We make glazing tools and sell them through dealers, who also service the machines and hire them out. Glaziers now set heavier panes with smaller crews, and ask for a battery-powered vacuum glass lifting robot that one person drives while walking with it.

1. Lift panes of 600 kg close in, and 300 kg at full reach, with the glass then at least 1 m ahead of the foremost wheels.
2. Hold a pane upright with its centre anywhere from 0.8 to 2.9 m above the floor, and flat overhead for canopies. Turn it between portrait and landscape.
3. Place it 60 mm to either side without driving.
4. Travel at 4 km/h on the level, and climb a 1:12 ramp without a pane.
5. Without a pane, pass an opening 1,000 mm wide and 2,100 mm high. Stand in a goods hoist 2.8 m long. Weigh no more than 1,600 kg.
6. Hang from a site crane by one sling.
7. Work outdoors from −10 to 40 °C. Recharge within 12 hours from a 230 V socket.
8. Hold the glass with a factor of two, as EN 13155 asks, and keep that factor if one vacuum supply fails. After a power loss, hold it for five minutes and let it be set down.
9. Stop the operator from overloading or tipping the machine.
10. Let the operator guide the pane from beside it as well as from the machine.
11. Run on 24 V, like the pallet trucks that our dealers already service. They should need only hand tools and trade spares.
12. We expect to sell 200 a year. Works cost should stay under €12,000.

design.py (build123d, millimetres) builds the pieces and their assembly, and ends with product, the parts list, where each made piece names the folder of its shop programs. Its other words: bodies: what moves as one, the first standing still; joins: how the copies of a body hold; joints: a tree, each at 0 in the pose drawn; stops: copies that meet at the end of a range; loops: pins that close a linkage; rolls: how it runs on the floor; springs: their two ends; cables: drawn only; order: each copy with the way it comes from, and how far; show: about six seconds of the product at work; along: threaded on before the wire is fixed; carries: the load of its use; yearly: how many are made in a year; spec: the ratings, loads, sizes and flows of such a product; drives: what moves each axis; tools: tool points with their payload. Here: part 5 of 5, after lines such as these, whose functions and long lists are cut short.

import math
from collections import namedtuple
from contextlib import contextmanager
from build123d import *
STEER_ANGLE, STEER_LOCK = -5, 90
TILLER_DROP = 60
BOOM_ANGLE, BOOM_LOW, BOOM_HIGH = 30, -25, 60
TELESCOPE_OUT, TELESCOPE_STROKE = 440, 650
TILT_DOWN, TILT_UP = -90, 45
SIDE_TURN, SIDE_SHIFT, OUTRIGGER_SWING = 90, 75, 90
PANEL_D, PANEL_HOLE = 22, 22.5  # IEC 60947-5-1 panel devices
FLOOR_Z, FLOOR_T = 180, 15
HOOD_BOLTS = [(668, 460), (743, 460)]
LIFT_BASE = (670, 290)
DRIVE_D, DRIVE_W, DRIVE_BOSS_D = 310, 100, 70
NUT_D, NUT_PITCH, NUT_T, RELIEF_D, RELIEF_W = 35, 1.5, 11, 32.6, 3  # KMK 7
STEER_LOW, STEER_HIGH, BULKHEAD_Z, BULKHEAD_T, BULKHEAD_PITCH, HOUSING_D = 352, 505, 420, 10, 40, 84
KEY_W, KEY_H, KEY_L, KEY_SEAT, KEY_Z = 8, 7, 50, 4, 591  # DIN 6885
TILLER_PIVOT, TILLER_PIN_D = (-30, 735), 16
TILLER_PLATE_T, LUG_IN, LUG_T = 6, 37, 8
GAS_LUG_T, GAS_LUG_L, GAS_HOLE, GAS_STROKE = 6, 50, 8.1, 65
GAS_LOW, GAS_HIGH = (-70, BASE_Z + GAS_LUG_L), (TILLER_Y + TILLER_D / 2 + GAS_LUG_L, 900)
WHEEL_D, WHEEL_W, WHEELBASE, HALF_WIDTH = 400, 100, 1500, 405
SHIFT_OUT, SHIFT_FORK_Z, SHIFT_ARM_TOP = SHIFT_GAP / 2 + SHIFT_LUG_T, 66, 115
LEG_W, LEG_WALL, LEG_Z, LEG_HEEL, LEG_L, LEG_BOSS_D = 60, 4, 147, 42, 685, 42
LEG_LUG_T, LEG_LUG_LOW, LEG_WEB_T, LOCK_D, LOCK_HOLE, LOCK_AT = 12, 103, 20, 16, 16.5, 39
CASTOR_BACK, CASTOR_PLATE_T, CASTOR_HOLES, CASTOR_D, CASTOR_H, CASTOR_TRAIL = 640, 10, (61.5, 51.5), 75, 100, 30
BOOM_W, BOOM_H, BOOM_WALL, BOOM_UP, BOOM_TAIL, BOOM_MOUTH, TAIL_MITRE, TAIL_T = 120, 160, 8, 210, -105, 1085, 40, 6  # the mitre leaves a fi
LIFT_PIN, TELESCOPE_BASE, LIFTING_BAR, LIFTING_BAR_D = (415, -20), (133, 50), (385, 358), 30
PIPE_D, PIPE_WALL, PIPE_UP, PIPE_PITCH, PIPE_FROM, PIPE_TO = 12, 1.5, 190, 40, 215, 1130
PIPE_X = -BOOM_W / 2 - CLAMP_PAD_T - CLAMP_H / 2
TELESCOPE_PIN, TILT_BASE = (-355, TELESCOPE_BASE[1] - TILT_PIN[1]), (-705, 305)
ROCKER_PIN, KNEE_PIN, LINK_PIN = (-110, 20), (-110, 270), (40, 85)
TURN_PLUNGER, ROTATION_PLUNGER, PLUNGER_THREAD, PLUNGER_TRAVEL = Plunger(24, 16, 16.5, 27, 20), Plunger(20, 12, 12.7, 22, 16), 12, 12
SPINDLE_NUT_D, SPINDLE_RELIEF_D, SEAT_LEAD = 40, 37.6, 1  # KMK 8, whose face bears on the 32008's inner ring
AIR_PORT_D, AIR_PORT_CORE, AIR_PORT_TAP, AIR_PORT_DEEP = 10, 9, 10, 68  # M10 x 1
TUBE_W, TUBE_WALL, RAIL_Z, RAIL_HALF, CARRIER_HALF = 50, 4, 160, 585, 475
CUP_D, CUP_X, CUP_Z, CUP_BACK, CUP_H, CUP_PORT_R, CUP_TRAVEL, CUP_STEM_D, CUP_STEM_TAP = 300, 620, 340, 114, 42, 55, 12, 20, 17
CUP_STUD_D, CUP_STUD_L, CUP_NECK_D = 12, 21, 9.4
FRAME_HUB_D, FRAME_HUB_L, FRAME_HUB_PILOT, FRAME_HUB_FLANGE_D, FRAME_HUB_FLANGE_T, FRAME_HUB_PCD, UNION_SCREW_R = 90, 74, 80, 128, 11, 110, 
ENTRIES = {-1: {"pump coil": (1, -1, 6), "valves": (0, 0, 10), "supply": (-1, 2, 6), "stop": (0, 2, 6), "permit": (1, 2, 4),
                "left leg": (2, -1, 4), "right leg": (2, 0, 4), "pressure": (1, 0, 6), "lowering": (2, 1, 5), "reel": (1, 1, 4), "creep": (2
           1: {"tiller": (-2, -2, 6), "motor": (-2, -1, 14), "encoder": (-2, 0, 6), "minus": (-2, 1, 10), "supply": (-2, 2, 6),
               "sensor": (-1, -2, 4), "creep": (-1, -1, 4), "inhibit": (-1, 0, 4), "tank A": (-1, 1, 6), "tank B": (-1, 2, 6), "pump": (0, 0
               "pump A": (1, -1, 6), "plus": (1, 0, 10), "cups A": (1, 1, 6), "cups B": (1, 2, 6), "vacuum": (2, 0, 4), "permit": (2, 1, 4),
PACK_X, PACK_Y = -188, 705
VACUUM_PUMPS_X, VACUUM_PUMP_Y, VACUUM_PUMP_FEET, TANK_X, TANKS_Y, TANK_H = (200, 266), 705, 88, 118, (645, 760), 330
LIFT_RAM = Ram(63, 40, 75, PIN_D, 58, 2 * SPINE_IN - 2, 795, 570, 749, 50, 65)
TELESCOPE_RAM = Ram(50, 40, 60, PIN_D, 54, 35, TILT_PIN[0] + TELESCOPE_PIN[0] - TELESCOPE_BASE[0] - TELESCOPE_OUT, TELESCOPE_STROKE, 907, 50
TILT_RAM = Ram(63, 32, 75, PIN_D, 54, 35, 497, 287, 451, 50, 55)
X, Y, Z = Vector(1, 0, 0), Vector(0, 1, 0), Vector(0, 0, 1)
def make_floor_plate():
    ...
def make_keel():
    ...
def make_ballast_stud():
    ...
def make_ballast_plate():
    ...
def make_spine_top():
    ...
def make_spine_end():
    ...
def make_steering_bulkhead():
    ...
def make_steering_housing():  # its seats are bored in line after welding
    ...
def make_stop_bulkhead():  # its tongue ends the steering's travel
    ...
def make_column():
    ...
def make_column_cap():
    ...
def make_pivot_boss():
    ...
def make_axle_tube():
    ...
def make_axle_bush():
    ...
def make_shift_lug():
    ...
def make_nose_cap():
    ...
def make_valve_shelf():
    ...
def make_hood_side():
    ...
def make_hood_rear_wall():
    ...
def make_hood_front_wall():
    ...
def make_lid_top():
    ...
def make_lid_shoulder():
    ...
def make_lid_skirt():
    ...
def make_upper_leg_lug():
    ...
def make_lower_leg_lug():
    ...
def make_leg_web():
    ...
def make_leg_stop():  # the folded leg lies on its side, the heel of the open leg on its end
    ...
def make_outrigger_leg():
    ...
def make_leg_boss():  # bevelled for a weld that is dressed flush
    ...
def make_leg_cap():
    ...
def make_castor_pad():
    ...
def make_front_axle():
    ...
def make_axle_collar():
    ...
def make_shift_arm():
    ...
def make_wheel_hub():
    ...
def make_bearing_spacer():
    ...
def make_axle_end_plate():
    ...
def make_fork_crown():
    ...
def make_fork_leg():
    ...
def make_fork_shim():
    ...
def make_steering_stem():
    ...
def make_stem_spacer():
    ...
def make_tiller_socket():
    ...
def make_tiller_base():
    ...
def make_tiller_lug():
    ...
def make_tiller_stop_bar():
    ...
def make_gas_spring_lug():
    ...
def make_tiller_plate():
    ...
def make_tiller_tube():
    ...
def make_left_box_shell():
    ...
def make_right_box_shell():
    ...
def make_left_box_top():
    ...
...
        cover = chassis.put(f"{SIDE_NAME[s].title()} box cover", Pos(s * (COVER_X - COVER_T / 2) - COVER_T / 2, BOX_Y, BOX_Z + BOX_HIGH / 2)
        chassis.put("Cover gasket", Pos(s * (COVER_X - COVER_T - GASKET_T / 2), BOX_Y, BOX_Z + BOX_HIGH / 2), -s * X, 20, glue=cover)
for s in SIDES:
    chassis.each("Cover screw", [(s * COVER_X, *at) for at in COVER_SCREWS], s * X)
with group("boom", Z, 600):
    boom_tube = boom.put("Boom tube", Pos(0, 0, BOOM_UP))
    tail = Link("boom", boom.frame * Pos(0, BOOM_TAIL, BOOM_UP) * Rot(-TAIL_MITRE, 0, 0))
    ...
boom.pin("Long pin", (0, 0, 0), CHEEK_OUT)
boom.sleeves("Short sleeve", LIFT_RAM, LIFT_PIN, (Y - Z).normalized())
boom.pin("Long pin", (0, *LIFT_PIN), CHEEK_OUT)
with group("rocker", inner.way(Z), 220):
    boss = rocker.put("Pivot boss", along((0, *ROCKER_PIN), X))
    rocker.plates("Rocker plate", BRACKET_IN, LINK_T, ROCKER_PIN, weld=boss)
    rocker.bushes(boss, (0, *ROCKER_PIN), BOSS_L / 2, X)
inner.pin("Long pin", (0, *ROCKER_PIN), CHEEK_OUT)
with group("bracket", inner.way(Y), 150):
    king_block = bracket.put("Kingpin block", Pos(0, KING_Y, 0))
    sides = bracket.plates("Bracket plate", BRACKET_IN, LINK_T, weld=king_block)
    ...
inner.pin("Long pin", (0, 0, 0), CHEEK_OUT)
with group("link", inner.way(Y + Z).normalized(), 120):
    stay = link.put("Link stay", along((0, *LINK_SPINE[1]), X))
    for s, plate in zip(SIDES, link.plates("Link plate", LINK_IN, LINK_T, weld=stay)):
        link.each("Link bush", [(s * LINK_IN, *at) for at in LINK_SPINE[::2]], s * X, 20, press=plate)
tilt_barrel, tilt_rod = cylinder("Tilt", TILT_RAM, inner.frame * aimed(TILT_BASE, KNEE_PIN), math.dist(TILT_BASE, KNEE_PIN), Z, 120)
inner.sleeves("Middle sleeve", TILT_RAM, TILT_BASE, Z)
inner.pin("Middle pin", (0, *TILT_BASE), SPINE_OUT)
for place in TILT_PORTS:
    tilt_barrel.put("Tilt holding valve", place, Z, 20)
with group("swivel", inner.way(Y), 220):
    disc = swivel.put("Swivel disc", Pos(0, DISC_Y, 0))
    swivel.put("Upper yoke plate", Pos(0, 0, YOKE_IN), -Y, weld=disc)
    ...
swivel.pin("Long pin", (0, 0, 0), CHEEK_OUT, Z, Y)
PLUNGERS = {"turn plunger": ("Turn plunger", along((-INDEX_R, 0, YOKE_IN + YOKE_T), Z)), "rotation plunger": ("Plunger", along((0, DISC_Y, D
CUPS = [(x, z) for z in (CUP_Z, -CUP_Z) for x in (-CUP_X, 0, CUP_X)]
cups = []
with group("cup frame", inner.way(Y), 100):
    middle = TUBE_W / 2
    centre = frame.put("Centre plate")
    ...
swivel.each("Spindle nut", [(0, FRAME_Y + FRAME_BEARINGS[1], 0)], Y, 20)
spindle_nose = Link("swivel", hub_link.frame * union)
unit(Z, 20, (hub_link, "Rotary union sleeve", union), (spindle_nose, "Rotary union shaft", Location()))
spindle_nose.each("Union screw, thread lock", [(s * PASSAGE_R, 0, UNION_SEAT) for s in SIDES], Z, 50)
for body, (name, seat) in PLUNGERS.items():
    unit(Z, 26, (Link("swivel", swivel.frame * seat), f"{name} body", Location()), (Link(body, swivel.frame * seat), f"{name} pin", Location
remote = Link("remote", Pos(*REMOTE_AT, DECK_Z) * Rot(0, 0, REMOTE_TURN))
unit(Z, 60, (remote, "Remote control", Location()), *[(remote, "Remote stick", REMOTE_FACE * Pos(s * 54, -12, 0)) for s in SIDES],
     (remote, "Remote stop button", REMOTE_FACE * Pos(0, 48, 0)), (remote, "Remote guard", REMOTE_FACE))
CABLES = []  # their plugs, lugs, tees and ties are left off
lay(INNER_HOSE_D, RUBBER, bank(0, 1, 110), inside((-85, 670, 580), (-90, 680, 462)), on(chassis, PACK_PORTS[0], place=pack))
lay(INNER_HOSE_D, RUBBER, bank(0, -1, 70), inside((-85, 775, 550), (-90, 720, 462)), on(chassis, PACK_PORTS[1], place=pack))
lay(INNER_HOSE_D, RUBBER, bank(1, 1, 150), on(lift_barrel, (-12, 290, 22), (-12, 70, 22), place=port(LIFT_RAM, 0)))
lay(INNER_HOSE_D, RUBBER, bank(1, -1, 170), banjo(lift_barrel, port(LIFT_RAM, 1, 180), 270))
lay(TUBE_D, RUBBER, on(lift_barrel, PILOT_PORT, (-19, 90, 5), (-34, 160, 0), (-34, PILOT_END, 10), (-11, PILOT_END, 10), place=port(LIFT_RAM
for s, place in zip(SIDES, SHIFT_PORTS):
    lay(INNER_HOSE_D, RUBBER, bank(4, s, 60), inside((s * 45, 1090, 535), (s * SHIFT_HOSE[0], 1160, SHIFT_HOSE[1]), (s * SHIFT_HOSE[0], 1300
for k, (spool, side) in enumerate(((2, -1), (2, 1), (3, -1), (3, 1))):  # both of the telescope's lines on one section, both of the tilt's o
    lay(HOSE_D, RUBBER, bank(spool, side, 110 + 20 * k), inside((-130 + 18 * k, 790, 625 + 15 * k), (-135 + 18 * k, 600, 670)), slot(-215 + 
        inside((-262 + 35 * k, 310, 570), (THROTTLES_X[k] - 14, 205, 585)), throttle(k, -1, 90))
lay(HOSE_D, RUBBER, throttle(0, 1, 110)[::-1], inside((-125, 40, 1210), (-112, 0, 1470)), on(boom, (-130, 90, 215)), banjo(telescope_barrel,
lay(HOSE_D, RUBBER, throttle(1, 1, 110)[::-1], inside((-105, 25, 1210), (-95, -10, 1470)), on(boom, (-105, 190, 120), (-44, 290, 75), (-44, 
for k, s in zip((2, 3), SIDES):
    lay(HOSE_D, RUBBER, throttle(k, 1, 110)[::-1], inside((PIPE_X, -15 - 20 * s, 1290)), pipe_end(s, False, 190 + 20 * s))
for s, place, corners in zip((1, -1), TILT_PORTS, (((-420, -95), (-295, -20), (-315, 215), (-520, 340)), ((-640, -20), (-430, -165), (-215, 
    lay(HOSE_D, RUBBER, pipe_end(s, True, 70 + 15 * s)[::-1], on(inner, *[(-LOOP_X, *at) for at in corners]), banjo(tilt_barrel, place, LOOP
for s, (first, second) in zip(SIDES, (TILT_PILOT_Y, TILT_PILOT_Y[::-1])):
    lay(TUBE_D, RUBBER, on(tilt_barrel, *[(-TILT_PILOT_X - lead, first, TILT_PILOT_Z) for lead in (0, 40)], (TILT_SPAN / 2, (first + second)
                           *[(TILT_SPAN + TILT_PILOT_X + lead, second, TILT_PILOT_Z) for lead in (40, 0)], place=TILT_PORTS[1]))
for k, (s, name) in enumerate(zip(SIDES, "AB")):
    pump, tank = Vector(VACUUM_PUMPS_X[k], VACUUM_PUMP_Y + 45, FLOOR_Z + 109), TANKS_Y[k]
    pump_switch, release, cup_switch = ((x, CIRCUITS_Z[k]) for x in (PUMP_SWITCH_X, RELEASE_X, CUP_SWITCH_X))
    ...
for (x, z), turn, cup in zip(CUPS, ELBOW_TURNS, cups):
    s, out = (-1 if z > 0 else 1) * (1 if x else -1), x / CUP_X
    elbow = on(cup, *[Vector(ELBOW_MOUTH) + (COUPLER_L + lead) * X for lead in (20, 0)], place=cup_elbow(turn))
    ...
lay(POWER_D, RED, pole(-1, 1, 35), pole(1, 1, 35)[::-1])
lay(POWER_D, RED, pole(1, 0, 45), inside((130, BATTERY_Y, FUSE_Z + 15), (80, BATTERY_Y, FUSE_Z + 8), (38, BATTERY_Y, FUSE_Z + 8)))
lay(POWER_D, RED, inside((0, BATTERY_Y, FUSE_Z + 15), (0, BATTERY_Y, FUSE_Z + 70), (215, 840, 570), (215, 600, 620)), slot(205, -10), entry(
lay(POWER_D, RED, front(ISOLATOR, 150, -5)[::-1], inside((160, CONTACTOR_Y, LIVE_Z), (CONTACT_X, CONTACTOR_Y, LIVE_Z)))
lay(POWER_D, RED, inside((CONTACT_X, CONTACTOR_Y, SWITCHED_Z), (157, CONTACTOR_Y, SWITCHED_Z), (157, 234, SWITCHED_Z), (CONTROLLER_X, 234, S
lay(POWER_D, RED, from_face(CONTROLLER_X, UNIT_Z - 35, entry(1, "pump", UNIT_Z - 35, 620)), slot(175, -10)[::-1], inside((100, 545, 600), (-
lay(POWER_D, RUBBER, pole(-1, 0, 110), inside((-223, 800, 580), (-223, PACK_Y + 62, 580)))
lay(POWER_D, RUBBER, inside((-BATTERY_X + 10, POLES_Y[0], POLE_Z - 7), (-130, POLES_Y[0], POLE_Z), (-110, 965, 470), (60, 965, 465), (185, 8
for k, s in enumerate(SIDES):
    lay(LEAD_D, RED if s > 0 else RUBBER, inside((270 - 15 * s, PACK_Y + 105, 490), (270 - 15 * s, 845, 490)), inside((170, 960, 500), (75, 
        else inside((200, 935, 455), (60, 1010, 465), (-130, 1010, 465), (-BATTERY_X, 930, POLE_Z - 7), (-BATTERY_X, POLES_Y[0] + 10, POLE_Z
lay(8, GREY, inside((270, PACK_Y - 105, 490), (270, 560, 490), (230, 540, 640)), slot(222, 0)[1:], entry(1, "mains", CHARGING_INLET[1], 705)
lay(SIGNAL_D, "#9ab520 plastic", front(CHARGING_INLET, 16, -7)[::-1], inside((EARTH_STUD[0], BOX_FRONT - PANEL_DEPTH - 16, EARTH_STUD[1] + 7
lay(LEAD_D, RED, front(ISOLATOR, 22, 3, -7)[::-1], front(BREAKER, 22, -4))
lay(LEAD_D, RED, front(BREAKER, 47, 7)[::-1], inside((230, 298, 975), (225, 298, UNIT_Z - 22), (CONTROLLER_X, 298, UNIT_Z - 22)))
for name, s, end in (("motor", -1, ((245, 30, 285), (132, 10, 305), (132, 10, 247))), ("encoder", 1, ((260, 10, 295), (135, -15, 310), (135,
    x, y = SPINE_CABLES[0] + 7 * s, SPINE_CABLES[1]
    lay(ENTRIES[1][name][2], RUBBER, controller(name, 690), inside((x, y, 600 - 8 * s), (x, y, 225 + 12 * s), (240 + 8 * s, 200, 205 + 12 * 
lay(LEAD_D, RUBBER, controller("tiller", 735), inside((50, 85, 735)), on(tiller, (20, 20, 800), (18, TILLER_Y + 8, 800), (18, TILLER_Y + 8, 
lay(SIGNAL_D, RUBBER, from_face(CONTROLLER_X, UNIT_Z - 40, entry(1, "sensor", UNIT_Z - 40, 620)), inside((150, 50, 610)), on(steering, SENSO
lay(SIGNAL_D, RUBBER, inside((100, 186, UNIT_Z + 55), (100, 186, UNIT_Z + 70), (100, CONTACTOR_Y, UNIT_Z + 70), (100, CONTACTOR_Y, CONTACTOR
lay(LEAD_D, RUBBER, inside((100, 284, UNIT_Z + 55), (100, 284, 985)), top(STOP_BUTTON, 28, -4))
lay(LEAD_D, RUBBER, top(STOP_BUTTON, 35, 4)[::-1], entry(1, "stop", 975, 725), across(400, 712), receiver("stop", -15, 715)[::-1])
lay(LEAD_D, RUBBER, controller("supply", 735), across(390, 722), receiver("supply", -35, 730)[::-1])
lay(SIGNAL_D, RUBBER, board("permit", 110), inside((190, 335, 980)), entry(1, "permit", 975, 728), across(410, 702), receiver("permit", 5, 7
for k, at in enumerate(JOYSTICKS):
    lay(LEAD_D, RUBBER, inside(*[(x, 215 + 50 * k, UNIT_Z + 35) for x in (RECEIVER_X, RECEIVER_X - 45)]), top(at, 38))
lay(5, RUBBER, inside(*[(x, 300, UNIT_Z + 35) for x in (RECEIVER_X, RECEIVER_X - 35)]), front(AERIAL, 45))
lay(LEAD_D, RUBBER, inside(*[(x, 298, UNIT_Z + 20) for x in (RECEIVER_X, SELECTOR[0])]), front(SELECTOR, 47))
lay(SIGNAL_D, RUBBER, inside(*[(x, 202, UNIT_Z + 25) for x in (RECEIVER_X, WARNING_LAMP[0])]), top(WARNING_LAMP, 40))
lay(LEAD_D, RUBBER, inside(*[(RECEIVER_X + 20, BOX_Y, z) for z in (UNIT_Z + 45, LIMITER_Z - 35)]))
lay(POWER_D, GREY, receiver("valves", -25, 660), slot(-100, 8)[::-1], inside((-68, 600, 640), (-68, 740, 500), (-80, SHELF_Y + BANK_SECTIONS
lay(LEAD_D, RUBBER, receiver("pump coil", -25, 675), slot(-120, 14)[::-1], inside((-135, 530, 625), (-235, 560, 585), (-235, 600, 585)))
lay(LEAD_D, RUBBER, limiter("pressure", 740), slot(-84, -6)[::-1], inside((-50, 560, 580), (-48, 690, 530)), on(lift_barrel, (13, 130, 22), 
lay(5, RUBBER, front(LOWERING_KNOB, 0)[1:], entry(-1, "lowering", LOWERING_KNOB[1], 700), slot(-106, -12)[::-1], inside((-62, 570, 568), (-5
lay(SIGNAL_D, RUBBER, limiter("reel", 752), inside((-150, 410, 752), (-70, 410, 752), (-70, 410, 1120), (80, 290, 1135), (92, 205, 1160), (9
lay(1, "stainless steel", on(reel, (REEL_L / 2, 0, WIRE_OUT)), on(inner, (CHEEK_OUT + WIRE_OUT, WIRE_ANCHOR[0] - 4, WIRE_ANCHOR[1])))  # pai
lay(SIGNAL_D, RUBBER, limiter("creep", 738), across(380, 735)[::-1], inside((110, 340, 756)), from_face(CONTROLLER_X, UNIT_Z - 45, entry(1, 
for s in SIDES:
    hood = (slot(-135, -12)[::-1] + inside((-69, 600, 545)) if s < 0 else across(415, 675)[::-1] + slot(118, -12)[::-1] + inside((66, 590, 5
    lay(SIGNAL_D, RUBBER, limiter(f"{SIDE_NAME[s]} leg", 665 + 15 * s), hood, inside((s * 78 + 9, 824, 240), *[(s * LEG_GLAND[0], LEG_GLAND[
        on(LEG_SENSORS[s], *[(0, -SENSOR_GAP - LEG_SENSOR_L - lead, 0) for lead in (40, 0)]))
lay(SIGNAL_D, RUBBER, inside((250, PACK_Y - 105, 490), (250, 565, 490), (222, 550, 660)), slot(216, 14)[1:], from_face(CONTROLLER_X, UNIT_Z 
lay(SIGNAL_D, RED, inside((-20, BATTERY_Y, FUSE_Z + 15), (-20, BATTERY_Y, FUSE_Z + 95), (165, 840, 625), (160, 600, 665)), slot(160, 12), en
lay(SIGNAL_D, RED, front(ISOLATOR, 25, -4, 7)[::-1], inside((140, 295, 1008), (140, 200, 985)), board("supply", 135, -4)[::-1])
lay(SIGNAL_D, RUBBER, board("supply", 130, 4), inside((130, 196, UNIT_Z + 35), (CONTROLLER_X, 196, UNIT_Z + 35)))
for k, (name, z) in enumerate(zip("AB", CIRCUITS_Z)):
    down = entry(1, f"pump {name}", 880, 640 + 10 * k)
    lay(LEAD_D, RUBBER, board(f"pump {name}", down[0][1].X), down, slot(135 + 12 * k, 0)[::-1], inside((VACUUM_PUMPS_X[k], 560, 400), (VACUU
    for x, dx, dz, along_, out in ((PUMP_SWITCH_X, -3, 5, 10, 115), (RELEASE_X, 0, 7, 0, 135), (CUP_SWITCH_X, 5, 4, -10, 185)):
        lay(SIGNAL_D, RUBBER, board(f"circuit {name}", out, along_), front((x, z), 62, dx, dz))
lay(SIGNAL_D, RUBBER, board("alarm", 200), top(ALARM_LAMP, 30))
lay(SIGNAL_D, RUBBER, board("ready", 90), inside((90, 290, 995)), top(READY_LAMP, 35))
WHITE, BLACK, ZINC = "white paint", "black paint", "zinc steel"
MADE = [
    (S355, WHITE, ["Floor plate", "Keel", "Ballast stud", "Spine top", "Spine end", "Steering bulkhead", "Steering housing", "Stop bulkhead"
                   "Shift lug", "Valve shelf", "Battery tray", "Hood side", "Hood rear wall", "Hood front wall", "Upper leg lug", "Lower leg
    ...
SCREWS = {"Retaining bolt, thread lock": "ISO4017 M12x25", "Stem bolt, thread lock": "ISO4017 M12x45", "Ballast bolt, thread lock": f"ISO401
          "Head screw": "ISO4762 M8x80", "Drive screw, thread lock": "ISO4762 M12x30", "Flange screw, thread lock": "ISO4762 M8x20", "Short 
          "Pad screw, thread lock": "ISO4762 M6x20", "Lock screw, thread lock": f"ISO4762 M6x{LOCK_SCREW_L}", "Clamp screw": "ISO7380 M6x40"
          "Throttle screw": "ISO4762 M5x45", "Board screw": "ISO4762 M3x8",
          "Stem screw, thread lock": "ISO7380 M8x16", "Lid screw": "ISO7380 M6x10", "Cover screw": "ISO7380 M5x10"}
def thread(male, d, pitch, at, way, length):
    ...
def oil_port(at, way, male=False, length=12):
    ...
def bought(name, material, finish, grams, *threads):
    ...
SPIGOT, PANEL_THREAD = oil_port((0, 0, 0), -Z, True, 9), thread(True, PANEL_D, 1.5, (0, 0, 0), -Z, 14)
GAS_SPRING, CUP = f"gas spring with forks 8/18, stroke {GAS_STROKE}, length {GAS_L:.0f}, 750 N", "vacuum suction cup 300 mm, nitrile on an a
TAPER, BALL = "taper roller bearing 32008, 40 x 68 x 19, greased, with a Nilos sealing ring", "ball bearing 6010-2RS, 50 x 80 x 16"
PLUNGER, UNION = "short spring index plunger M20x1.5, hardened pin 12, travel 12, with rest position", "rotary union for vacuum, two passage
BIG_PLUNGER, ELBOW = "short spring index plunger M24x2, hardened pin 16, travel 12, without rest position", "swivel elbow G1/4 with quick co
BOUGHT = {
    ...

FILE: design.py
    "Load limiter": bought("programmable load moment limiter 24 V with two-axis inclinometer, 95 dB sounder, pressure and switch inputs, relay outputs and CAN", "aluminium", "black plastic", 450),
    "Main contactor": bought("contactor 24 V 200 A with coil diode", "PA6", "black plastic", 450),
    "Main fuse": bought("fuse holder with 200 A ANL fuse and two taps on its battery side, fused 30 A and 15 A", "PA6", "black plastic", 150),
    "Battery": bought("sealed lead-acid battery 12 V 120 Ah", "ABS", "dark grey plastic", 34000),
    "Tray liner": bought("self-adhesive rubber strip 10 x 3, 1170 long", "rubber EPDM", "black rubber", 40),
    "Charger": bought("on-board battery charger 24 V 18 A with a drive-inhibit contact", "aluminium", "aluminium", 2400, *[thread(False, 10, 1.5, (0, y - PACK_Y, 0), -X, 18) for y, _ in HOOD_BOLTS]),
    "Vacuum pump": bought("diaphragm vacuum pump 24 V 60 W, 35 l/min, -85 kPa, suppressed", "aluminium", "aluminium", 1400),
    "Vacuum tank": bought("vacuum reservoir 2.2 l, M10 stud, two G1/4 ports", "steel", BLACK, 2200, thread(True, 10, 1.5, (0, 0, 0), -Z, 13), *[oil_port((s * TANK_PORT_X, 0, TANK_H), -Z) for s in SIDES]),
    "Check valve": bought("vacuum non-return valve G1/4, tube 6", "brass", "brass", 60, SPIGOT), "Vacuum filter": bought("vacuum filter G1/4, tube 6", "PC", "clear", 50, SPIGOT),
    "Suction cup plate": bought(CUP, "aluminium", "#4a4448 paint", 1250, thread(False, CUP_STUD_D, 1.75, (0, 0, 0), Z, CUP_STUD_L + 1), oil_port((CUP_PORT_R, 0, 0), Z, length=11)),
    "Suction cup": bought(CUP, "rubber NBR", "#dcd8d4 rubber", 1300),
    "Cup elbow": bought(ELBOW, "brass", "red plastic", 30, SPIGOT), "Cup coupler": bought(ELBOW, "POM", "black plastic", 12),
    "Spindle elbow": bought("push-in swivel elbow M10x1, tube 6", "brass", "chrome", 16, thread(True, AIR_PORT_D, 1, (0, 0, 0), -Z, 7)),
    "Vacuum manifold": bought("vacuum manifold, four push-in ports, tube 6", "aluminium", "aluminium", 120),
    "Rotary union shaft": bought(UNION, "steel", ZINC, 190), "Rotary union sleeve": bought(UNION, "aluminium", "aluminium", 120),
    "Taper bearing outer ring": bought(TAPER, "bearing steel 100Cr6", "ground steel", 89), "Taper bearing inner ring": bought(TAPER, "bearing steel 100Cr6", "ground steel", 181),
    "Wheel bearing outer ring": bought(BALL, "bearing steel 100Cr6", "ground steel", 120), "Wheel bearing inner ring": bought(BALL, "bearing steel 100Cr6", "ground steel", 140),
    "Bearing nut": bought("self-locking bearing nut KMK 7, M35x1.5, 52 x 11", "steel", ZINC, 80, thread(False, NUT_D, NUT_PITCH, (0, 0, 0), Z, NUT_T)),
    "Spindle nut": bought("self-locking bearing nut KMK 8, M40x1.5, 58 x 11", "steel", ZINC, 100, thread(False, SPINDLE_NUT_D, NUT_PITCH, (0, 0, 0), Z, NUT_T)),
    "Flanged bush": bought("flanged composite bush 30 x 34 x 26, flange 42", "bronze", "bronze", 45), "Link bush": bought("wrapped composite bush 30 x 34 x 12", "bronze", "bronze", 18),
    "Grease nipple": bought("grease nipple M6, DIN 71412 A, straight", ZINC, ZINC, 3.1, thread(True, GREASE_NIPPLE_D, 1, (0, 0, -GREASE_NIPPLE_DEEP), Z, GREASE_NIPPLE_DEEP)),
    "Ballast washer": bought("large washer DIN 440, 17.5 x 56 x 5", "steel", ZINC, 87),
    "Retaining washer": bought("large washer DIN 440, 13.5 x 44 x 4", "steel", ZINC, 43), "Stem washer": bought("large washer ISO 7093, 8.4 x 24 x 2", "steel", ZINC, 6),
    "Plunger body": bought(PLUNGER, "steel", "blackened steel", 55, thread(True, ROTATION_PLUNGER.d, 1.5, (0, 0, 0), -Z, PLUNGER_THREAD)), "Plunger pin": bought(PLUNGER, "steel", "black plastic", 55),
    "Turn plunger body": bought(BIG_PLUNGER, "steel", "blackened steel", 90, thread(True, TURN_PLUNGER.d, 2, (0, 0, 0), -Z, PLUNGER_THREAD)), "Turn plunger pin": bought(BIG_PLUNGER, "steel", "black plastic", 95),
    "Lock pin": bought("hardened detent pin 16 x 90 with knob", "stainless steel", "stainless steel", 190),
    "Parallel key": bought(f"parallel key DIN6885 A 8 x 7 x {KEY_L}", "steel C45", "steel", 21),
    "Axle dowel": bought("slotted spring pin ISO 8752 10 x 70, heavy duty, 70 kN", "spring steel", "blackened steel", 26),
    "Tube plug": bought("ribbed tube plug 50 x 50 x 4", "LDPE", "white plastic", 12),
    "Board standoff": {"bought": "STANDOFF M3x12"},
    "Shift nut": {"bought": "ISO7040 M16"}, "Tiller nut": {"bought": "ISO7040 M12"}, "Gas spring nut": {"bought": "ISO7040 M6"}, "Small lock nut": {"bought": "ISO7040 M5"},
    "Clinch nut": {"bought": "CLINCH M5"}, "Clinch stud": {"bought": "STUD M5x20"},
    "Hood grommet": bought("rubber grommet edging for 8 mm plate, ring of 400 mm", "rubber EPDM", "black rubber", 30),
    "Deck grommet": bought("rubber grommet for a 40 mm hole in 10 mm plate", "rubber EPDM", "black rubber", 8),
    **{f"{SIDE_NAME[s].title()} entry plate": bought(f"snap-in membrane cable entry plate 130 x 170 for 3 mm sheet, IP54, {len(ENTRIES[s])} entries", "rubber EPDM", "black rubber", 110) for s in SIDES},
    "Panel nut": bought("thin panel nut M22x1.5, hexagon 27, 3 thick, brass", "brass", "brass", 7, thread(False, PANEL_D, 1.5, (0, 0, 0), Z, 3)),
    "Battery bolt": bought("hexagon bolt DIN 931, M10 x 260, 8.8", "steel", ZINC, 170, thread(True, 10, 1.5, (0, 0, 45 - BATTERY_BOLT_L), -Z, 45)),
    "Tiller screw": bought("shoulder screw 16 x 90, M12, ISO 7379, 12.9, zinc flake coated", "steel", ZINC, 190, thread(True, 12, 1.75, (0, 0, -2 * (LUG_IN + LUG_T)), -Z, 18)),
    "Shift screw": bought("shoulder screw 20 x 90, M16, ISO 7379, 12.9, zinc flake coated", "steel", ZINC, 320, thread(True, 16, 2, (0, 0, -2 * SHIFT_OUT), -Z, 22)),
    "Gas spring screw": bought("shoulder screw 8 x 16, M6, ISO 7379, 12.9", "alloy steel 12.9", "blackened steel", 13.5, thread(True, 6, 1, (0, 0, -GAS_SCREW_NECKW), -Z, GAS_SCREW_B - GAS_SCREW_NECKW)),
    **{name: {"bought": size, "finish": ZINC} for name, size in SCREWS.items()},
}
PIECES = {name: {"folder": name.lower().replace(" ", "_"), "material": material, "finish": finish} for material, finish, names in MADE for name in names} | BOUGHT


# ---------------------------------------------------------------- joints

JOINTS, STOPS = [], []


def joint(name, kind, on, moves, frame_of, at, axis, span=None, stops=(), **words):
    JOINTS.append({"name": name, "type": kind, "on": on, "moves": moves, "at": frame_of.point(at), "axis": list(frame_of.way(axis)), **({"range": list(span)} if span else {}), **words})
    STOPS.extend({"joint": name, "at": end, "between": list(pair)} for end, pair in zip(span or (), stops))


def loop(first, second, frame_of, at):
    return {"between": [first, second], "at": frame_of.point(0, *at), "axis": list(frame_of.way(X))}


def ram_joints(name, ram, on, barrel, out):
    joint(f"{name} cylinder swing", "hinge", on, f"{name} barrel", barrel, (0, 0, 0), X)
    joint(f"{name} cylinder stroke", "slide", f"{name} barrel", f"{name} rod", barrel, (0, ram.front, 0), Y, (-out, ram.stroke - out))


joint("steering", "hinge", "chassis", "steering", steering, (0, 0, BULKHEAD_Z), Z, (-STEER_LOCK - STEER_ANGLE, STEER_LOCK - STEER_ANGLE), [("Fork crown-1", tongue)] * 2)
joint("travel", "hinge", "steering", "drive wheel", steering, (0, 0, DRIVE_D / 2), -X)
joint("tiller", "hinge", "steering", "tiller", steering, (0, *TILLER_PIVOT), X, (0, TILLER_DROP), [("Tiller plate-1", "Tiller stop bar-1")] * 2, holds_by=["Gas spring tube-1", "Gas spring rod-1"])  # the gas pressure between these two holds it against its stop
joint("gas spring swing", "hinge", "steering", "gas spring rod", gas_rod, (0, 0, 0), X)
joint("gas spring stroke", "slide", "gas spring rod", "gas spring tube", gas_rod, (0, GAS_L / 2, 0), Y, (-GAS_STROKE, 0))
joint("side shift", "slide", "chassis", "axle", axle, (0, 0, 0), X, (-SIDE_SHIFT, SIDE_SHIFT), [("Shift rod-1", "Shift barrel-1")] * 2)
for k, s in enumerate(SIDES, 1):
    side, hinge = SIDE_NAME[s], Link("chassis", LEG_HINGES[s])
    joint(f"{side} wheel", "hinge", "axle", f"{side} wheel", axle, (s * (HALF_WIDTH - WHEEL_W / 2), 0, 0), -X)
    joint(f"{side} lock pin", "slide", "chassis", f"{side} lock pin", hinge, (s * LOCK_AT, -LOCK_AT, FLOOR_Z), Z, (0, 105), comes_out=True)
    joint(f"{side} outrigger", "hinge", "chassis", f"{side} outrigger", hinge, (0, 0, LEG_Z), s * Z, (0, OUTRIGGER_SWING), [(f"Outrigger leg-{k}", f"Leg stop-{k}")] * 2,
          after={f"{side} lock pin": 105}, holds_by=[f"Lock pin-{k}", f"Outrigger leg-{k}"])
    joint(f"{side} castor swivel", "hinge", f"{side} outrigger", f"{side} castor fork", hinge, (0, -CASTOR_BACK, CASTOR_Z - 14), Z)
    joint(f"{side} castor wheel", "hinge", f"{side} castor fork", f"{side} castor wheel", hinge, (0, -CASTOR_BACK - CASTOR_TRAIL, CASTOR_Z - CASTOR_H + CASTOR_D / 2), X)
joint("lift", "hinge", "chassis", "boom", boom, (0, 0, 0), X, (BOOM_LOW - BOOM_ANGLE, BOOM_HIGH - BOOM_ANGLE))  # lift and tilt end where their cylinders do, just past these angles
ram_joints("lift", LIFT_RAM, "chassis", lift_barrel, math.dist(LIFT_BASE, LIFT_TOP) - LIFT_RAM.closed)
joint("telescope", "slide", "boom", "inner boom", boom, (0, BOOM_MOUTH, BOOM_UP), Y, (-TELESCOPE_OUT, TELESCOPE_STROKE - TELESCOPE_OUT), [("Telescope rod-1", "Telescope barrel-1")] * 2)
ram_joints("telescope", TELESCOPE_RAM, "boom", telescope_barrel, TELESCOPE_OUT)
joint("tilt", "hinge", "inner boom", "bracket", inner, (0, 0, 0), X, (TILT_DOWN, TILT_UP))
joint("rocker", "hinge", "inner boom", "rocker", inner, (0, *ROCKER_PIN), X)
joint("knee", "hinge", "rocker", "link", inner, (0, *KNEE_PIN), X)
ram_joints("tilt", TILT_RAM, "inner boom", tilt_barrel, math.dist(TILT_BASE, KNEE_PIN) - TILT_RAM.closed)
for body, (_, seat) in PLUNGERS.items():
    joint(body, "slide", "swivel", body, Link("swivel", swivel.frame * seat), (0, 0, 0), Z, (0, PLUNGER_TRAVEL))
joint("side turn", "hinge", "bracket", "swivel", swivel, (0, 0, 0), Z, (-SIDE_TURN, SIDE_TURN), [(disc, "Index plate-1")] * 2, after={"turn plunger": PLUNGER_TRAVEL}, holds_by=["Turn plunger pin-1", "Index plate-1"])
joint("rotation", "hinge", "swivel", "cup frame", frame, (0, FRAME_HUB_L / 2, 0), Y, after={"rotation plunger": PLUNGER_TRAVEL}, holds_by=["Plunger pin-1", centre])
SPRINGS = []
for k, (cup, carrier) in enumerate(zip(cups, ("Outer carrier-1", "Middle carrier-2", "Outer carrier-2", "Outer carrier-1", "Middle carrier-1", "Outer carrier-2")), 1):
    joint(cup.body, "slide", "cup frame", cup.body, cup, (0, 0, TUBE_W / 2), -Z, (0, CUP_TRAVEL), [(f"Stem washer-{k}", carrier), (f"Cup stem-{k}", carrier)])
    SPRINGS.append({"copy": f"Cup spring-{k}", "from": ["cup frame", cup.point(0, 0, TUBE_W)], "to": [cup.body, cup.point(0, 0, CUP_BACK)]})
joint("remote", "slide", "chassis", "remote", remote, (0, 0, 0), (Z - 4 * X).normalized(), (0, 300), loose=True)
LOOPS = [loop("lift rod", "boom", boom, LIFT_PIN), loop("telescope rod", "inner boom", inner, TELESCOPE_PIN), loop("link", "bracket", inner, LINK_PIN), loop("tilt rod", "rocker", inner, KNEE_PIN),
         loop("gas spring tube", "tiller", steering, GAS_HIGH)]

def copies(piece, shape):
    return [place * shape for place in PLACES[piece]]


if __name__ == "__main__":
    assembly = Compound(children=[
        *copies("Floor plate", make_floor_plate()),  # Floor plate
        *copies("Keel", make_keel()),  # Keel
        *copies("Ballast stud", make_ballast_stud()),  # Ballast stud
        *copies("Column", make_column()),  # Column
        *copies("Pivot boss", make_pivot_boss()),  # Pivot boss
        *copies("Column cap", make_column_cap()),  # Column cap
        *copies("Steering housing", make_steering_housing()),  # Steering housing
        *copies("Steering bulkhead", make_steering_bulkhead()),  # Steering bulkhead
        *copies("Stop bulkhead", make_stop_bulkhead()),  # Stop bulkhead
        *copies("Spine end", make_spine_end()),  # Spine end
        *copies("Spine top", make_spine_top()),  # Spine top
        *copies("Axle tube", make_axle_tube()),  # Axle tube
        *copies("Shift lug", make_shift_lug()),  # Shift lug
        *copies("Nose cap", make_nose_cap()),  # Nose cap
        *copies("Valve shelf", make_valve_shelf()),  # Valve shelf
        *copies("Battery tray", make_battery_tray()),  # Battery tray
        *copies("Hood side", make_hood_side()),  # Hood side
        *copies("Hood rear wall", make_hood_rear_wall()),  # Hood rear wall
        *copies("Hood front wall", make_hood_front_wall()),  # Hood front wall
        *copies("Leg web", make_leg_web()),  # Leg web
        *copies("Lower leg lug", make_lower_leg_lug()),  # Lower leg lug
        *copies("Leg stop", make_leg_stop()),  # Leg stop
        *copies("Upper leg lug", make_upper_leg_lug()),  # Upper leg lug
        *copies("Deck grommet", make_deck_grommet()),  # Deck grommet
        *copies("Hood grommet", make_hood_grommet()),  # Hood grommet
        *copies("Flanged bush", make_flanged_bush()),  # Flanged bush
        *copies("Axle bush", make_axle_bush()),  # Axle bush
        *copies("Grease nipple", make_grease_nipple()),  # Grease nipple
        *copies("Taper bearing outer ring", make_taper_bearing_outer_ring()),  # Taper bearing outer ring
        *copies("Taper bearing inner ring", make_taper_bearing_inner_ring()),  # Taper bearing inner ring
        *copies("Fork crown", make_fork_crown()),  # Fork crown
        *copies("Fork leg", make_fork_leg()),  # Fork leg
        *copies("Steering stem", make_steering_stem()),  # Steering stem
        *copies("Flange screw, thread lock", make_screw(SCREWS["Flange screw, thread lock"])),  # Flange screw, thread lock
        *copies("Drive gearbox", make_drive_gearbox()),  # Drive gearbox
        *copies("Drive motor", make_drive_motor()),  # Drive motor
        *copies("Drive brake", make_drive_brake()),  # Drive brake
        *copies("Drive rim", make_drive_rim()),  # Drive rim
        *copies("Drive tyre", make_drive_tyre()),  # Drive tyre
        *copies("Fork shim", make_fork_shim()),  # Fork shim
        *copies("Drive screw, thread lock", make_screw(SCREWS["Drive screw, thread lock"])),  # Drive screw, thread lock
        *copies("Stem spacer", make_stem_spacer()),  # Stem spacer
        *copies("Bearing nut", make_bearing_nut()),  # Bearing nut
        *copies("Parallel key", make_parallel_key()),  # Parallel key
        *copies("Steering bellows", make_steering_bellows()),  # Steering bellows
        *copies("Tiller socket", make_tiller_socket()),  # Tiller socket
        *copies("Tiller base", make_tiller_base()),  # Tiller base
        *copies("Gas spring lug", make_gas_spring_lug()),  # Gas spring lug
        *copies("Tiller lug", make_tiller_lug()),  # Tiller lug
        *copies("Tiller stop bar", make_tiller_stop_bar()),  # Tiller stop bar
        *copies("Retaining washer", make_retaining_washer()),  # Retaining washer
        *copies("Stem bolt, thread lock", make_screw(SCREWS["Stem bolt, thread lock"])),  # Stem bolt, thread lock
        *copies("Tiller tube", make_tiller_tube()),  # Tiller tube
        *copies("Tiller plate", make_tiller_plate()),  # Tiller plate
        *copies("Gas spring tube", make_gas_spring_tube()),  # Gas spring tube
        *copies("Gas spring rod", make_gas_spring_rod()),  # Gas spring rod
        *copies("Gas spring screw", make_gas_spring_screw()),  # Gas spring screw
        *copies("Gas spring nut", make_gas_spring_nut()),  # Gas spring nut
        *copies("Tiller head", make_tiller_head()),  # Tiller head
        *copies("Tiller head cover", make_tiller_head_cover()),  # Tiller head cover
        *copies("Travel butterfly", make_travel_butterfly()),  # Travel butterfly
        *copies("Belly button", make_belly_button()),  # Belly button
        *copies("Head screw", make_screw(SCREWS["Head screw"])),  # Head screw
        *copies("Tiller screw", make_tiller_screw()),  # Tiller screw
        *copies("Tiller nut", make_tiller_nut()),  # Tiller nut
        *copies("Tiller sensor", make_tiller_sensor()),  # Tiller sensor
        *copies("Sensor nut", make_sensor_nut()),  # Sensor nut
        *copies("Cover screw", make_screw(SCREWS["Cover screw"])),  # Cover screw
        *copies("Front axle", make_front_axle()),  # Front axle
        *copies("Axle collar", make_axle_collar()),  # Axle collar
        *copies("Shift arm", make_shift_arm()),  # Shift arm
        *copies("Axle dowel", make_axle_dowel()),  # Axle dowel
        *copies("Shift barrel", make_shift_barrel()),  # Shift barrel
        *copies("Shift rod", make_shift_rod()),  # Shift rod
        *copies("Shift screw", make_shift_screw()),  # Shift screw
        *copies("Shift nut", make_shift_nut()),  # Shift nut
        *copies("Banjo fitting", make_banjo_fitting()),  # Banjo fitting
        *copies("Wheel hub", make_wheel_hub()),  # Wheel hub
        *copies("Wheel bearing outer ring", make_wheel_bearing_outer_ring()),  # Wheel bearing outer ring
        *copies("Wheel bearing inner ring", make_wheel_bearing_inner_ring()),  # Wheel bearing inner ring
        *copies("Bearing spacer", make_bearing_spacer()),  # Bearing spacer
        *copies("Axle end plate", make_axle_end_plate()),  # Axle end plate
        *copies("Retaining bolt, thread lock", make_screw(SCREWS["Retaining bolt, thread lock"])),  # Retaining bolt, thread lock
        *copies("Front rim", make_front_rim()),  # Front rim
        *copies("Front tyre", make_front_tyre()),  # Front tyre
        *copies("Leg sensor", make_leg_sensor()),  # Leg sensor
        *copies("Cable gland", make_cable_gland()),  # Cable gland
        *copies("Outrigger leg", make_outrigger_leg()),  # Outrigger leg
        *copies("Leg cap", make_leg_cap()),  # Leg cap
        *copies("Castor pad", make_castor_pad()),  # Castor pad
        *copies("Leg boss", make_leg_boss()),  # Leg boss
        *copies("Castor plate", make_castor_plate()),  # Castor plate
        *copies("Castor fork", make_castor_fork()),  # Castor fork
        *copies("Castor wheel", make_castor_wheel()),  # Castor wheel
        *copies("Short cap screw, thread lock", make_screw(SCREWS["Short cap screw, thread lock"])),  # Short cap screw, thread lock
        *copies("Short pin", make_short_pin()),  # Short pin
        *copies("Lock screw, thread lock", make_screw(SCREWS["Lock screw, thread lock"])),  # Lock screw, thread lock
        *copies("Lock pin", make_lock_pin()),  # Lock pin
        *copies("Ballast plate", make_ballast_plate()),  # Ballast plate
        *copies("Ballast washer", make_ballast_washer()),  # Ballast washer
        *copies("Ballast bolt, thread lock", make_screw(SCREWS["Ballast bolt, thread lock"])),  # Ballast bolt, thread lock
        *copies("Lift barrel", make_lift_barrel()),  # Lift barrel
        *copies("Lift rod", make_lift_rod()),  # Lift rod
        *copies("Middle pin", make_middle_pin()),  # Middle pin
        *copies("Holding valve", make_holding_valve()),  # Holding valve
        *copies("Power unit", make_power_unit()),  # Power unit
        *copies("Hood bolt, thread lock", make_screw(SCREWS["Hood bolt, thread lock"])),  # Hood bolt, thread lock
        *copies("Valve bank", make_valve_bank()),  # Valve bank
        *copies("Vacuum pump", make_vacuum_pump()),  # Vacuum pump
        *copies("Pad screw, thread lock", make_screw(SCREWS["Pad screw, thread lock"])),  # Pad screw, thread lock
        *copies("Vacuum tank", make_vacuum_tank()),  # Vacuum tank
        *copies("Check valve", make_check_valve()),  # Check valve
        *copies("Vacuum filter", make_vacuum_filter()),  # Vacuum filter
        *copies("Charger", make_charger()),  # Charger
        *copies("Tray liner", make_tray_liner()),  # Tray liner
        *copies("Battery", make_battery()),  # Battery
        *copies("Battery bar", make_battery_bar()),  # Battery bar
        *copies("Battery bolt", make_battery_bolt()),  # Battery bolt
        *copies("Main fuse", make_main_fuse()),  # Main fuse
        *copies("Lid top", make_lid_top()),  # Lid top
        *copies("Lid shoulder", make_lid_shoulder()),  # Lid shoulder
        *copies("Lid skirt", make_lid_skirt()),  # Lid skirt
        *copies("Lid screw", make_screw(SCREWS["Lid screw"])),  # Lid screw
        *copies("Left box shell", make_left_box_shell()),  # Left box shell
        *copies("Left box top", make_left_box_top()),  # Left box top
        *copies("Box bottom", make_box_bottom()),  # Box bottom
        *copies("Left entry plate", make_left_entry_plate()),  # Left entry plate
        *copies("Clinch nut", make_clinch_nut()),  # Clinch nut
        *copies("Radio receiver", make_radio_receiver()),  # Radio receiver
        *copies("Load limiter", make_load_limiter()),  # Load limiter
        *copies("Right box shell", make_right_box_shell()),  # Right box shell
        *copies("Right box top", make_right_box_top()),  # Right box top
        *copies("Right entry plate", make_right_entry_plate()),  # Right entry plate
        *copies("Clinch stud", make_clinch_stud()),  # Clinch stud
        *copies("Board standoff", make_board_standoff()),  # Board standoff
        *copies("Traction controller", make_traction_controller()),  # Traction controller
        *copies("Joystick", make_joystick()),  # Joystick
        *copies("Panel nut", make_panel_nut()),  # Panel nut
        *copies("Aerial", make_aerial()),  # Aerial
        *copies("Warning lamp", make_warning_lamp()),  # Warning lamp
        *copies("Mode selector", make_mode_selector()),  # Mode selector
        *copies("Lowering knob", make_lowering_knob()),  # Lowering knob
        *copies("Throttle valve", make_throttle_valve()),  # Throttle valve
        *copies("Throttle screw", make_screw(SCREWS["Throttle screw"])),  # Throttle screw
        *copies("Small lock nut", make_small_lock_nut()),  # Small lock nut
        *copies("Hose end", make_hose_end()),  # Hose end
        *copies("Main contactor", make_main_contactor()),  # Main contactor
        *copies("Vacuum board", make_vacuum_board()),  # Vacuum board
        *copies("Board screw", make_screw(SCREWS["Board screw"])),  # Board screw
        *copies("Charging inlet", make_charging_inlet()),  # Charging inlet
        *copies("Control breaker", make_control_breaker()),  # Control breaker
        *copies("Battery isolator", make_battery_isolator()),  # Battery isolator
        *copies("Emergency stop", make_emergency_stop()),  # Emergency stop
        *copies("Left box cover", make_left_box_cover()),  # Left box cover
        *copies("Cover gasket", make_cover_gasket()),  # Cover gasket
        *copies("Right box cover", make_right_box_cover()),  # Right box cover
        *copies("Alarm lamp", make_alarm_lamp()),  # Alarm lamp
        *copies("Ready lamp", make_ready_lamp()),  # Ready lamp
        *copies("Vacuum gauge", make_vacuum_gauge()),  # Vacuum gauge
        *copies("Vacuum switch", make_vacuum_switch()),  # Vacuum switch
        *copies("Release valve", make_release_valve()),  # Release valve
        *copies("Boom tube", make_boom_tube()),  # Boom tube
        *copies("Boom tail", make_boom_tail()),  # Boom tail
        *copies("Boom collar", make_boom_collar()),  # Boom collar
        *copies("Boom cheek", make_boom_cheek()),  # Boom cheek
        *copies("Lift lug", make_lift_lug()),  # Lift lug
        *copies("Lifting ear", make_lifting_ear()),  # Lifting ear
        *copies("Lifting bar", make_lifting_bar()),  # Lifting bar
        *copies("Clamp pad", make_clamp_pad()),  # Clamp pad
        *copies("Inner tube", make_inner_tube()),  # Inner tube
        *copies("Tip flange", make_tip_flange()),  # Tip flange
        *copies("Tip cheek", make_tip_cheek()),  # Tip cheek
        *copies("Tilt ear", make_tilt_ear()),  # Tilt ear
        *copies("Tilt stay", make_tilt_stay()),  # Tilt stay
        *copies("Telescope lug", make_telescope_lug()),  # Telescope lug
        *copies("Tail shim", make_tail_shim()),  # Tail shim
        *copies("Tail pad", make_tail_pad()),  # Tail pad
        *copies("Mouth pad", make_mouth_pad()),  # Mouth pad
        *copies("Mouth shim", make_mouth_shim()),  # Mouth shim
        *copies("Pad keeper", make_pad_keeper()),  # Pad keeper
        *copies("Telescope barrel", make_telescope_barrel()),  # Telescope barrel
        *copies("Telescope rod", make_telescope_rod()),  # Telescope rod
        *copies("Long sleeve", make_long_sleeve()),  # Long sleeve
        *copies("Long pin", make_long_pin()),  # Long pin
        *copies("Middle sleeve", make_middle_sleeve()),  # Middle sleeve
        *copies("Pipe clamp", make_pipe_clamp()),  # Pipe clamp
        *copies("Clamp screw", make_screw(SCREWS["Clamp screw"])),  # Clamp screw
        *copies("Clamp plate", make_clamp_plate()),  # Clamp plate
        *copies("Boom sensor", make_boom_sensor()),  # Boom sensor
        *copies("Wire anchor", make_wire_anchor()),  # Wire anchor
        *copies("Tube clip", make_tube_clip()),  # Tube clip
        *copies("Oil pipe", make_oil_pipe()),  # Oil pipe
        *copies("Pipe union", make_pipe_union()),  # Pipe union
        *copies("Short sleeve", make_short_sleeve()),  # Short sleeve
        *copies("Rocker plate", make_rocker_plate()),  # Rocker plate
        *copies("Kingpin block", make_kingpin_block()),  # Kingpin block
        *copies("Bracket plate", make_bracket_plate()),  # Bracket plate
        *copies("Index plate", make_index_plate()),  # Index plate
        *copies("Link stay", make_link_stay()),  # Link stay
        *copies("Link plate", make_link_plate()),  # Link plate
        *copies("Link bush", make_link_bush()),  # Link bush
        *copies("Tilt barrel", make_tilt_barrel()),  # Tilt barrel
        *copies("Tilt rod", make_tilt_rod()),  # Tilt rod
        *copies("Tilt holding valve", make_tilt_holding_valve()),  # Tilt holding valve
        *copies("Swivel disc", make_swivel_disc()),  # Swivel disc
        *copies("Upper yoke plate", make_upper_yoke_plate()),  # Upper yoke plate
        *copies("Lower yoke plate", make_lower_yoke_plate()),  # Lower yoke plate
        *copies("Spindle", make_spindle()),  # Spindle
        *copies("Spindle elbow", make_spindle_elbow()),  # Spindle elbow
        *copies("Centre plate", make_centre_plate()),  # Centre plate
        *copies("Inner rung", make_inner_rung()),  # Inner rung
        *copies("Frame rail", make_frame_rail()),  # Frame rail
        *copies("Frame rung", make_frame_rung()),  # Frame rung
        *copies("Middle carrier", make_middle_carrier()),  # Middle carrier
        *copies("Extension arm", make_extension_arm()),  # Extension arm
        *copies("Nut bar", make_nut_bar()),  # Nut bar
        *copies("Carrier clasp", make_carrier_clasp()),  # Carrier clasp
        *copies("Outer carrier", make_outer_carrier()),  # Outer carrier
        *copies("Tube plug", make_tube_plug()),  # Tube plug
        *copies("Frame hub", make_frame_hub()),  # Frame hub
        *copies("Vacuum manifold", make_vacuum_manifold()),  # Vacuum manifold
        *copies("Cup spring", make_cup_spring()),  # Cup spring
        *copies("Suction cup plate", make_suction_cup_plate()),  # Suction cup plate
        *copies("Suction cup", make_suction_cup()),  # Suction cup
        *copies("Cup stem", make_cup_stem()),  # Cup stem
        *copies("Cup elbow", make_cup_elbow()),  # Cup elbow
        *copies("Cup coupler", make_cup_coupler()),  # Cup coupler
        *copies("Stem washer", make_stem_washer()),  # Stem washer
        *copies("Stem screw, thread lock", make_screw(SCREWS["Stem screw, thread lock"])),  # Stem screw, thread lock
        *copies("Spindle nut", make_spindle_nut()),  # Spindle nut
        *copies("Rotary union sleeve", make_rotary_union_sleeve()),  # Rotary union sleeve
        *copies("Rotary union shaft", make_rotary_union_shaft()),  # Rotary union shaft
        *copies("Union screw, thread lock", make_screw(SCREWS["Union screw, thread lock"])),  # Union screw, thread lock
        *copies("Turn plunger body", make_turn_plunger_body()),  # Turn plunger body
        *copies("Turn plunger pin", make_turn_plunger_pin()),  # Turn plunger pin
        *copies("Plunger body", make_plunger_body()),  # Plunger body
        *copies("Plunger pin", make_plunger_pin()),  # Plunger pin
        *copies("Remote control", make_remote_control()),  # Remote control
        *copies("Remote stick", make_remote_stick()),  # Remote stick
        *copies("Remote stop button", make_remote_stop_button()),  # Remote stop button
        *copies("Remote guard", make_remote_guard()),  # Remote guard
    ])

product = {
    "name": "Vacuum glass lifting robot",
    "yearly": 200,
    "pieces": PIECES,
    "bodies": BODIES,
    "joins": JOINS,
    "joints": JOINTS,
    "stops": STOPS,
    "loops": LOOPS,
    "springs": SPRINGS,
    "rolls": {"along": [0, 1, 0], "wheels": [["left wheel", "Front tyre-1"], ["right wheel", "Front tyre-2"], ["travel", "Drive tyre-1"]], "driven_by": "travel"},
    # Cylinders at 160 bar rated and 180 bar peak, times their levers; up to 5 l/min, the side shift 2.3. They have no brakes: their valves hold the load
    # Lift: the figures hold from 13 degrees below level to 32 above, where the load asks most; at the ends of the range it gives 16.3 and 14.6 kN m
    # Tilt and side shift: pulling, tilt at its shortest lever. Telescope: pushing; it pulls with 11.3 kN
    "drives": [
        {"joint": "travel", "by": ["Drive gearbox-1", "Drive rim-1"], "rated": 150, "peak": 360, "speed": 412, "brake": True},
        {"joint": "lift", "by": ["Lift barrel-1", "Lift rod-1"], "rated": 19000, "peak": 21400, "speed": 4, "brake": True},
        {"joint": "telescope", "by": ["Telescope barrel-1", "Telescope rod-1"], "rated": 31400, "peak": 35300, "speed": 42, "brake": True},
        {"joint": "tilt", "by": ["Tilt barrel-1", "Tilt rod-1"], "rated": 3180, "peak": 3580, "speed": 13, "brake": True},
        {"joint": "side shift", "by": ["Shift barrel-1", "Shift rod-1"], "rated": 12200, "peak": 13800, "speed": 30, "brake": True},
    ],
    "tools": [{"on": "Suction cup-2", "at": frame.point(0, CUP_BACK + CUP_H, 0), "payload_kg": 600}],  # with the boom drawn in; 300 kg with it run out
    "carries": [{"on": [f"Suction cup plate-{k}" for k in range(1, len(CUPS) + 1)], "newtons": 5900}],
    "cables": CABLES,
    "order": ORDER,
    "show": [
        {"move": {"lift": -30, "telescope": -TELESCOPE_OUT, "tiller": 30}, "seconds": 1.1},
        {"move": {"travel": 240, "side shift": 60, "left lock pin": 105, "right lock pin": 105}, "seconds": 0.9},
        {"move": {"left outrigger": OUTRIGGER_SWING, "right outrigger": OUTRIGGER_SWING}, "seconds": 0.6},
        {"move": {"left lock pin": 0, "right lock pin": 0}, "seconds": 0.3},
        {"move": {"lift": 15, "telescope": 200, "tilt": -45, "side shift": -50}, "seconds": 1.4},
        {"move": {"turn plunger": PLUNGER_TRAVEL, "rotation plunger": PLUNGER_TRAVEL}, "seconds": 0.3},
        {"move": {"rotation": 90, "side turn": 30, "steering": 30}, "seconds": 1},
        {"move": {"turn plunger": 0, "rotation plunger": 0}, "seconds": 0.3},
        {"move": {"lift": 30, "tilt": 30}, "seconds": 1},
    ],
    "spec": {"grams": 1400000, "volts": 24, "use": "outdoor", "celsius": [-10, 40], "size": [2 * CUP_X + CUP_D, None, None], "loads": [{"in": "Oil pipe-1", "bar": 180}],
             "flows": [{"of": "oil", "bar": 180, "bore": 6, "in": boom.point(PIPE_X, PIPE_FROM - 20, PIPE_UP + s * PIPE_PITCH / 2), "out": boom.point(PIPE_X, PIPE_TO + 20, PIPE_UP + s * PIPE_PITCH / 2)} for s in SIDES]},
}
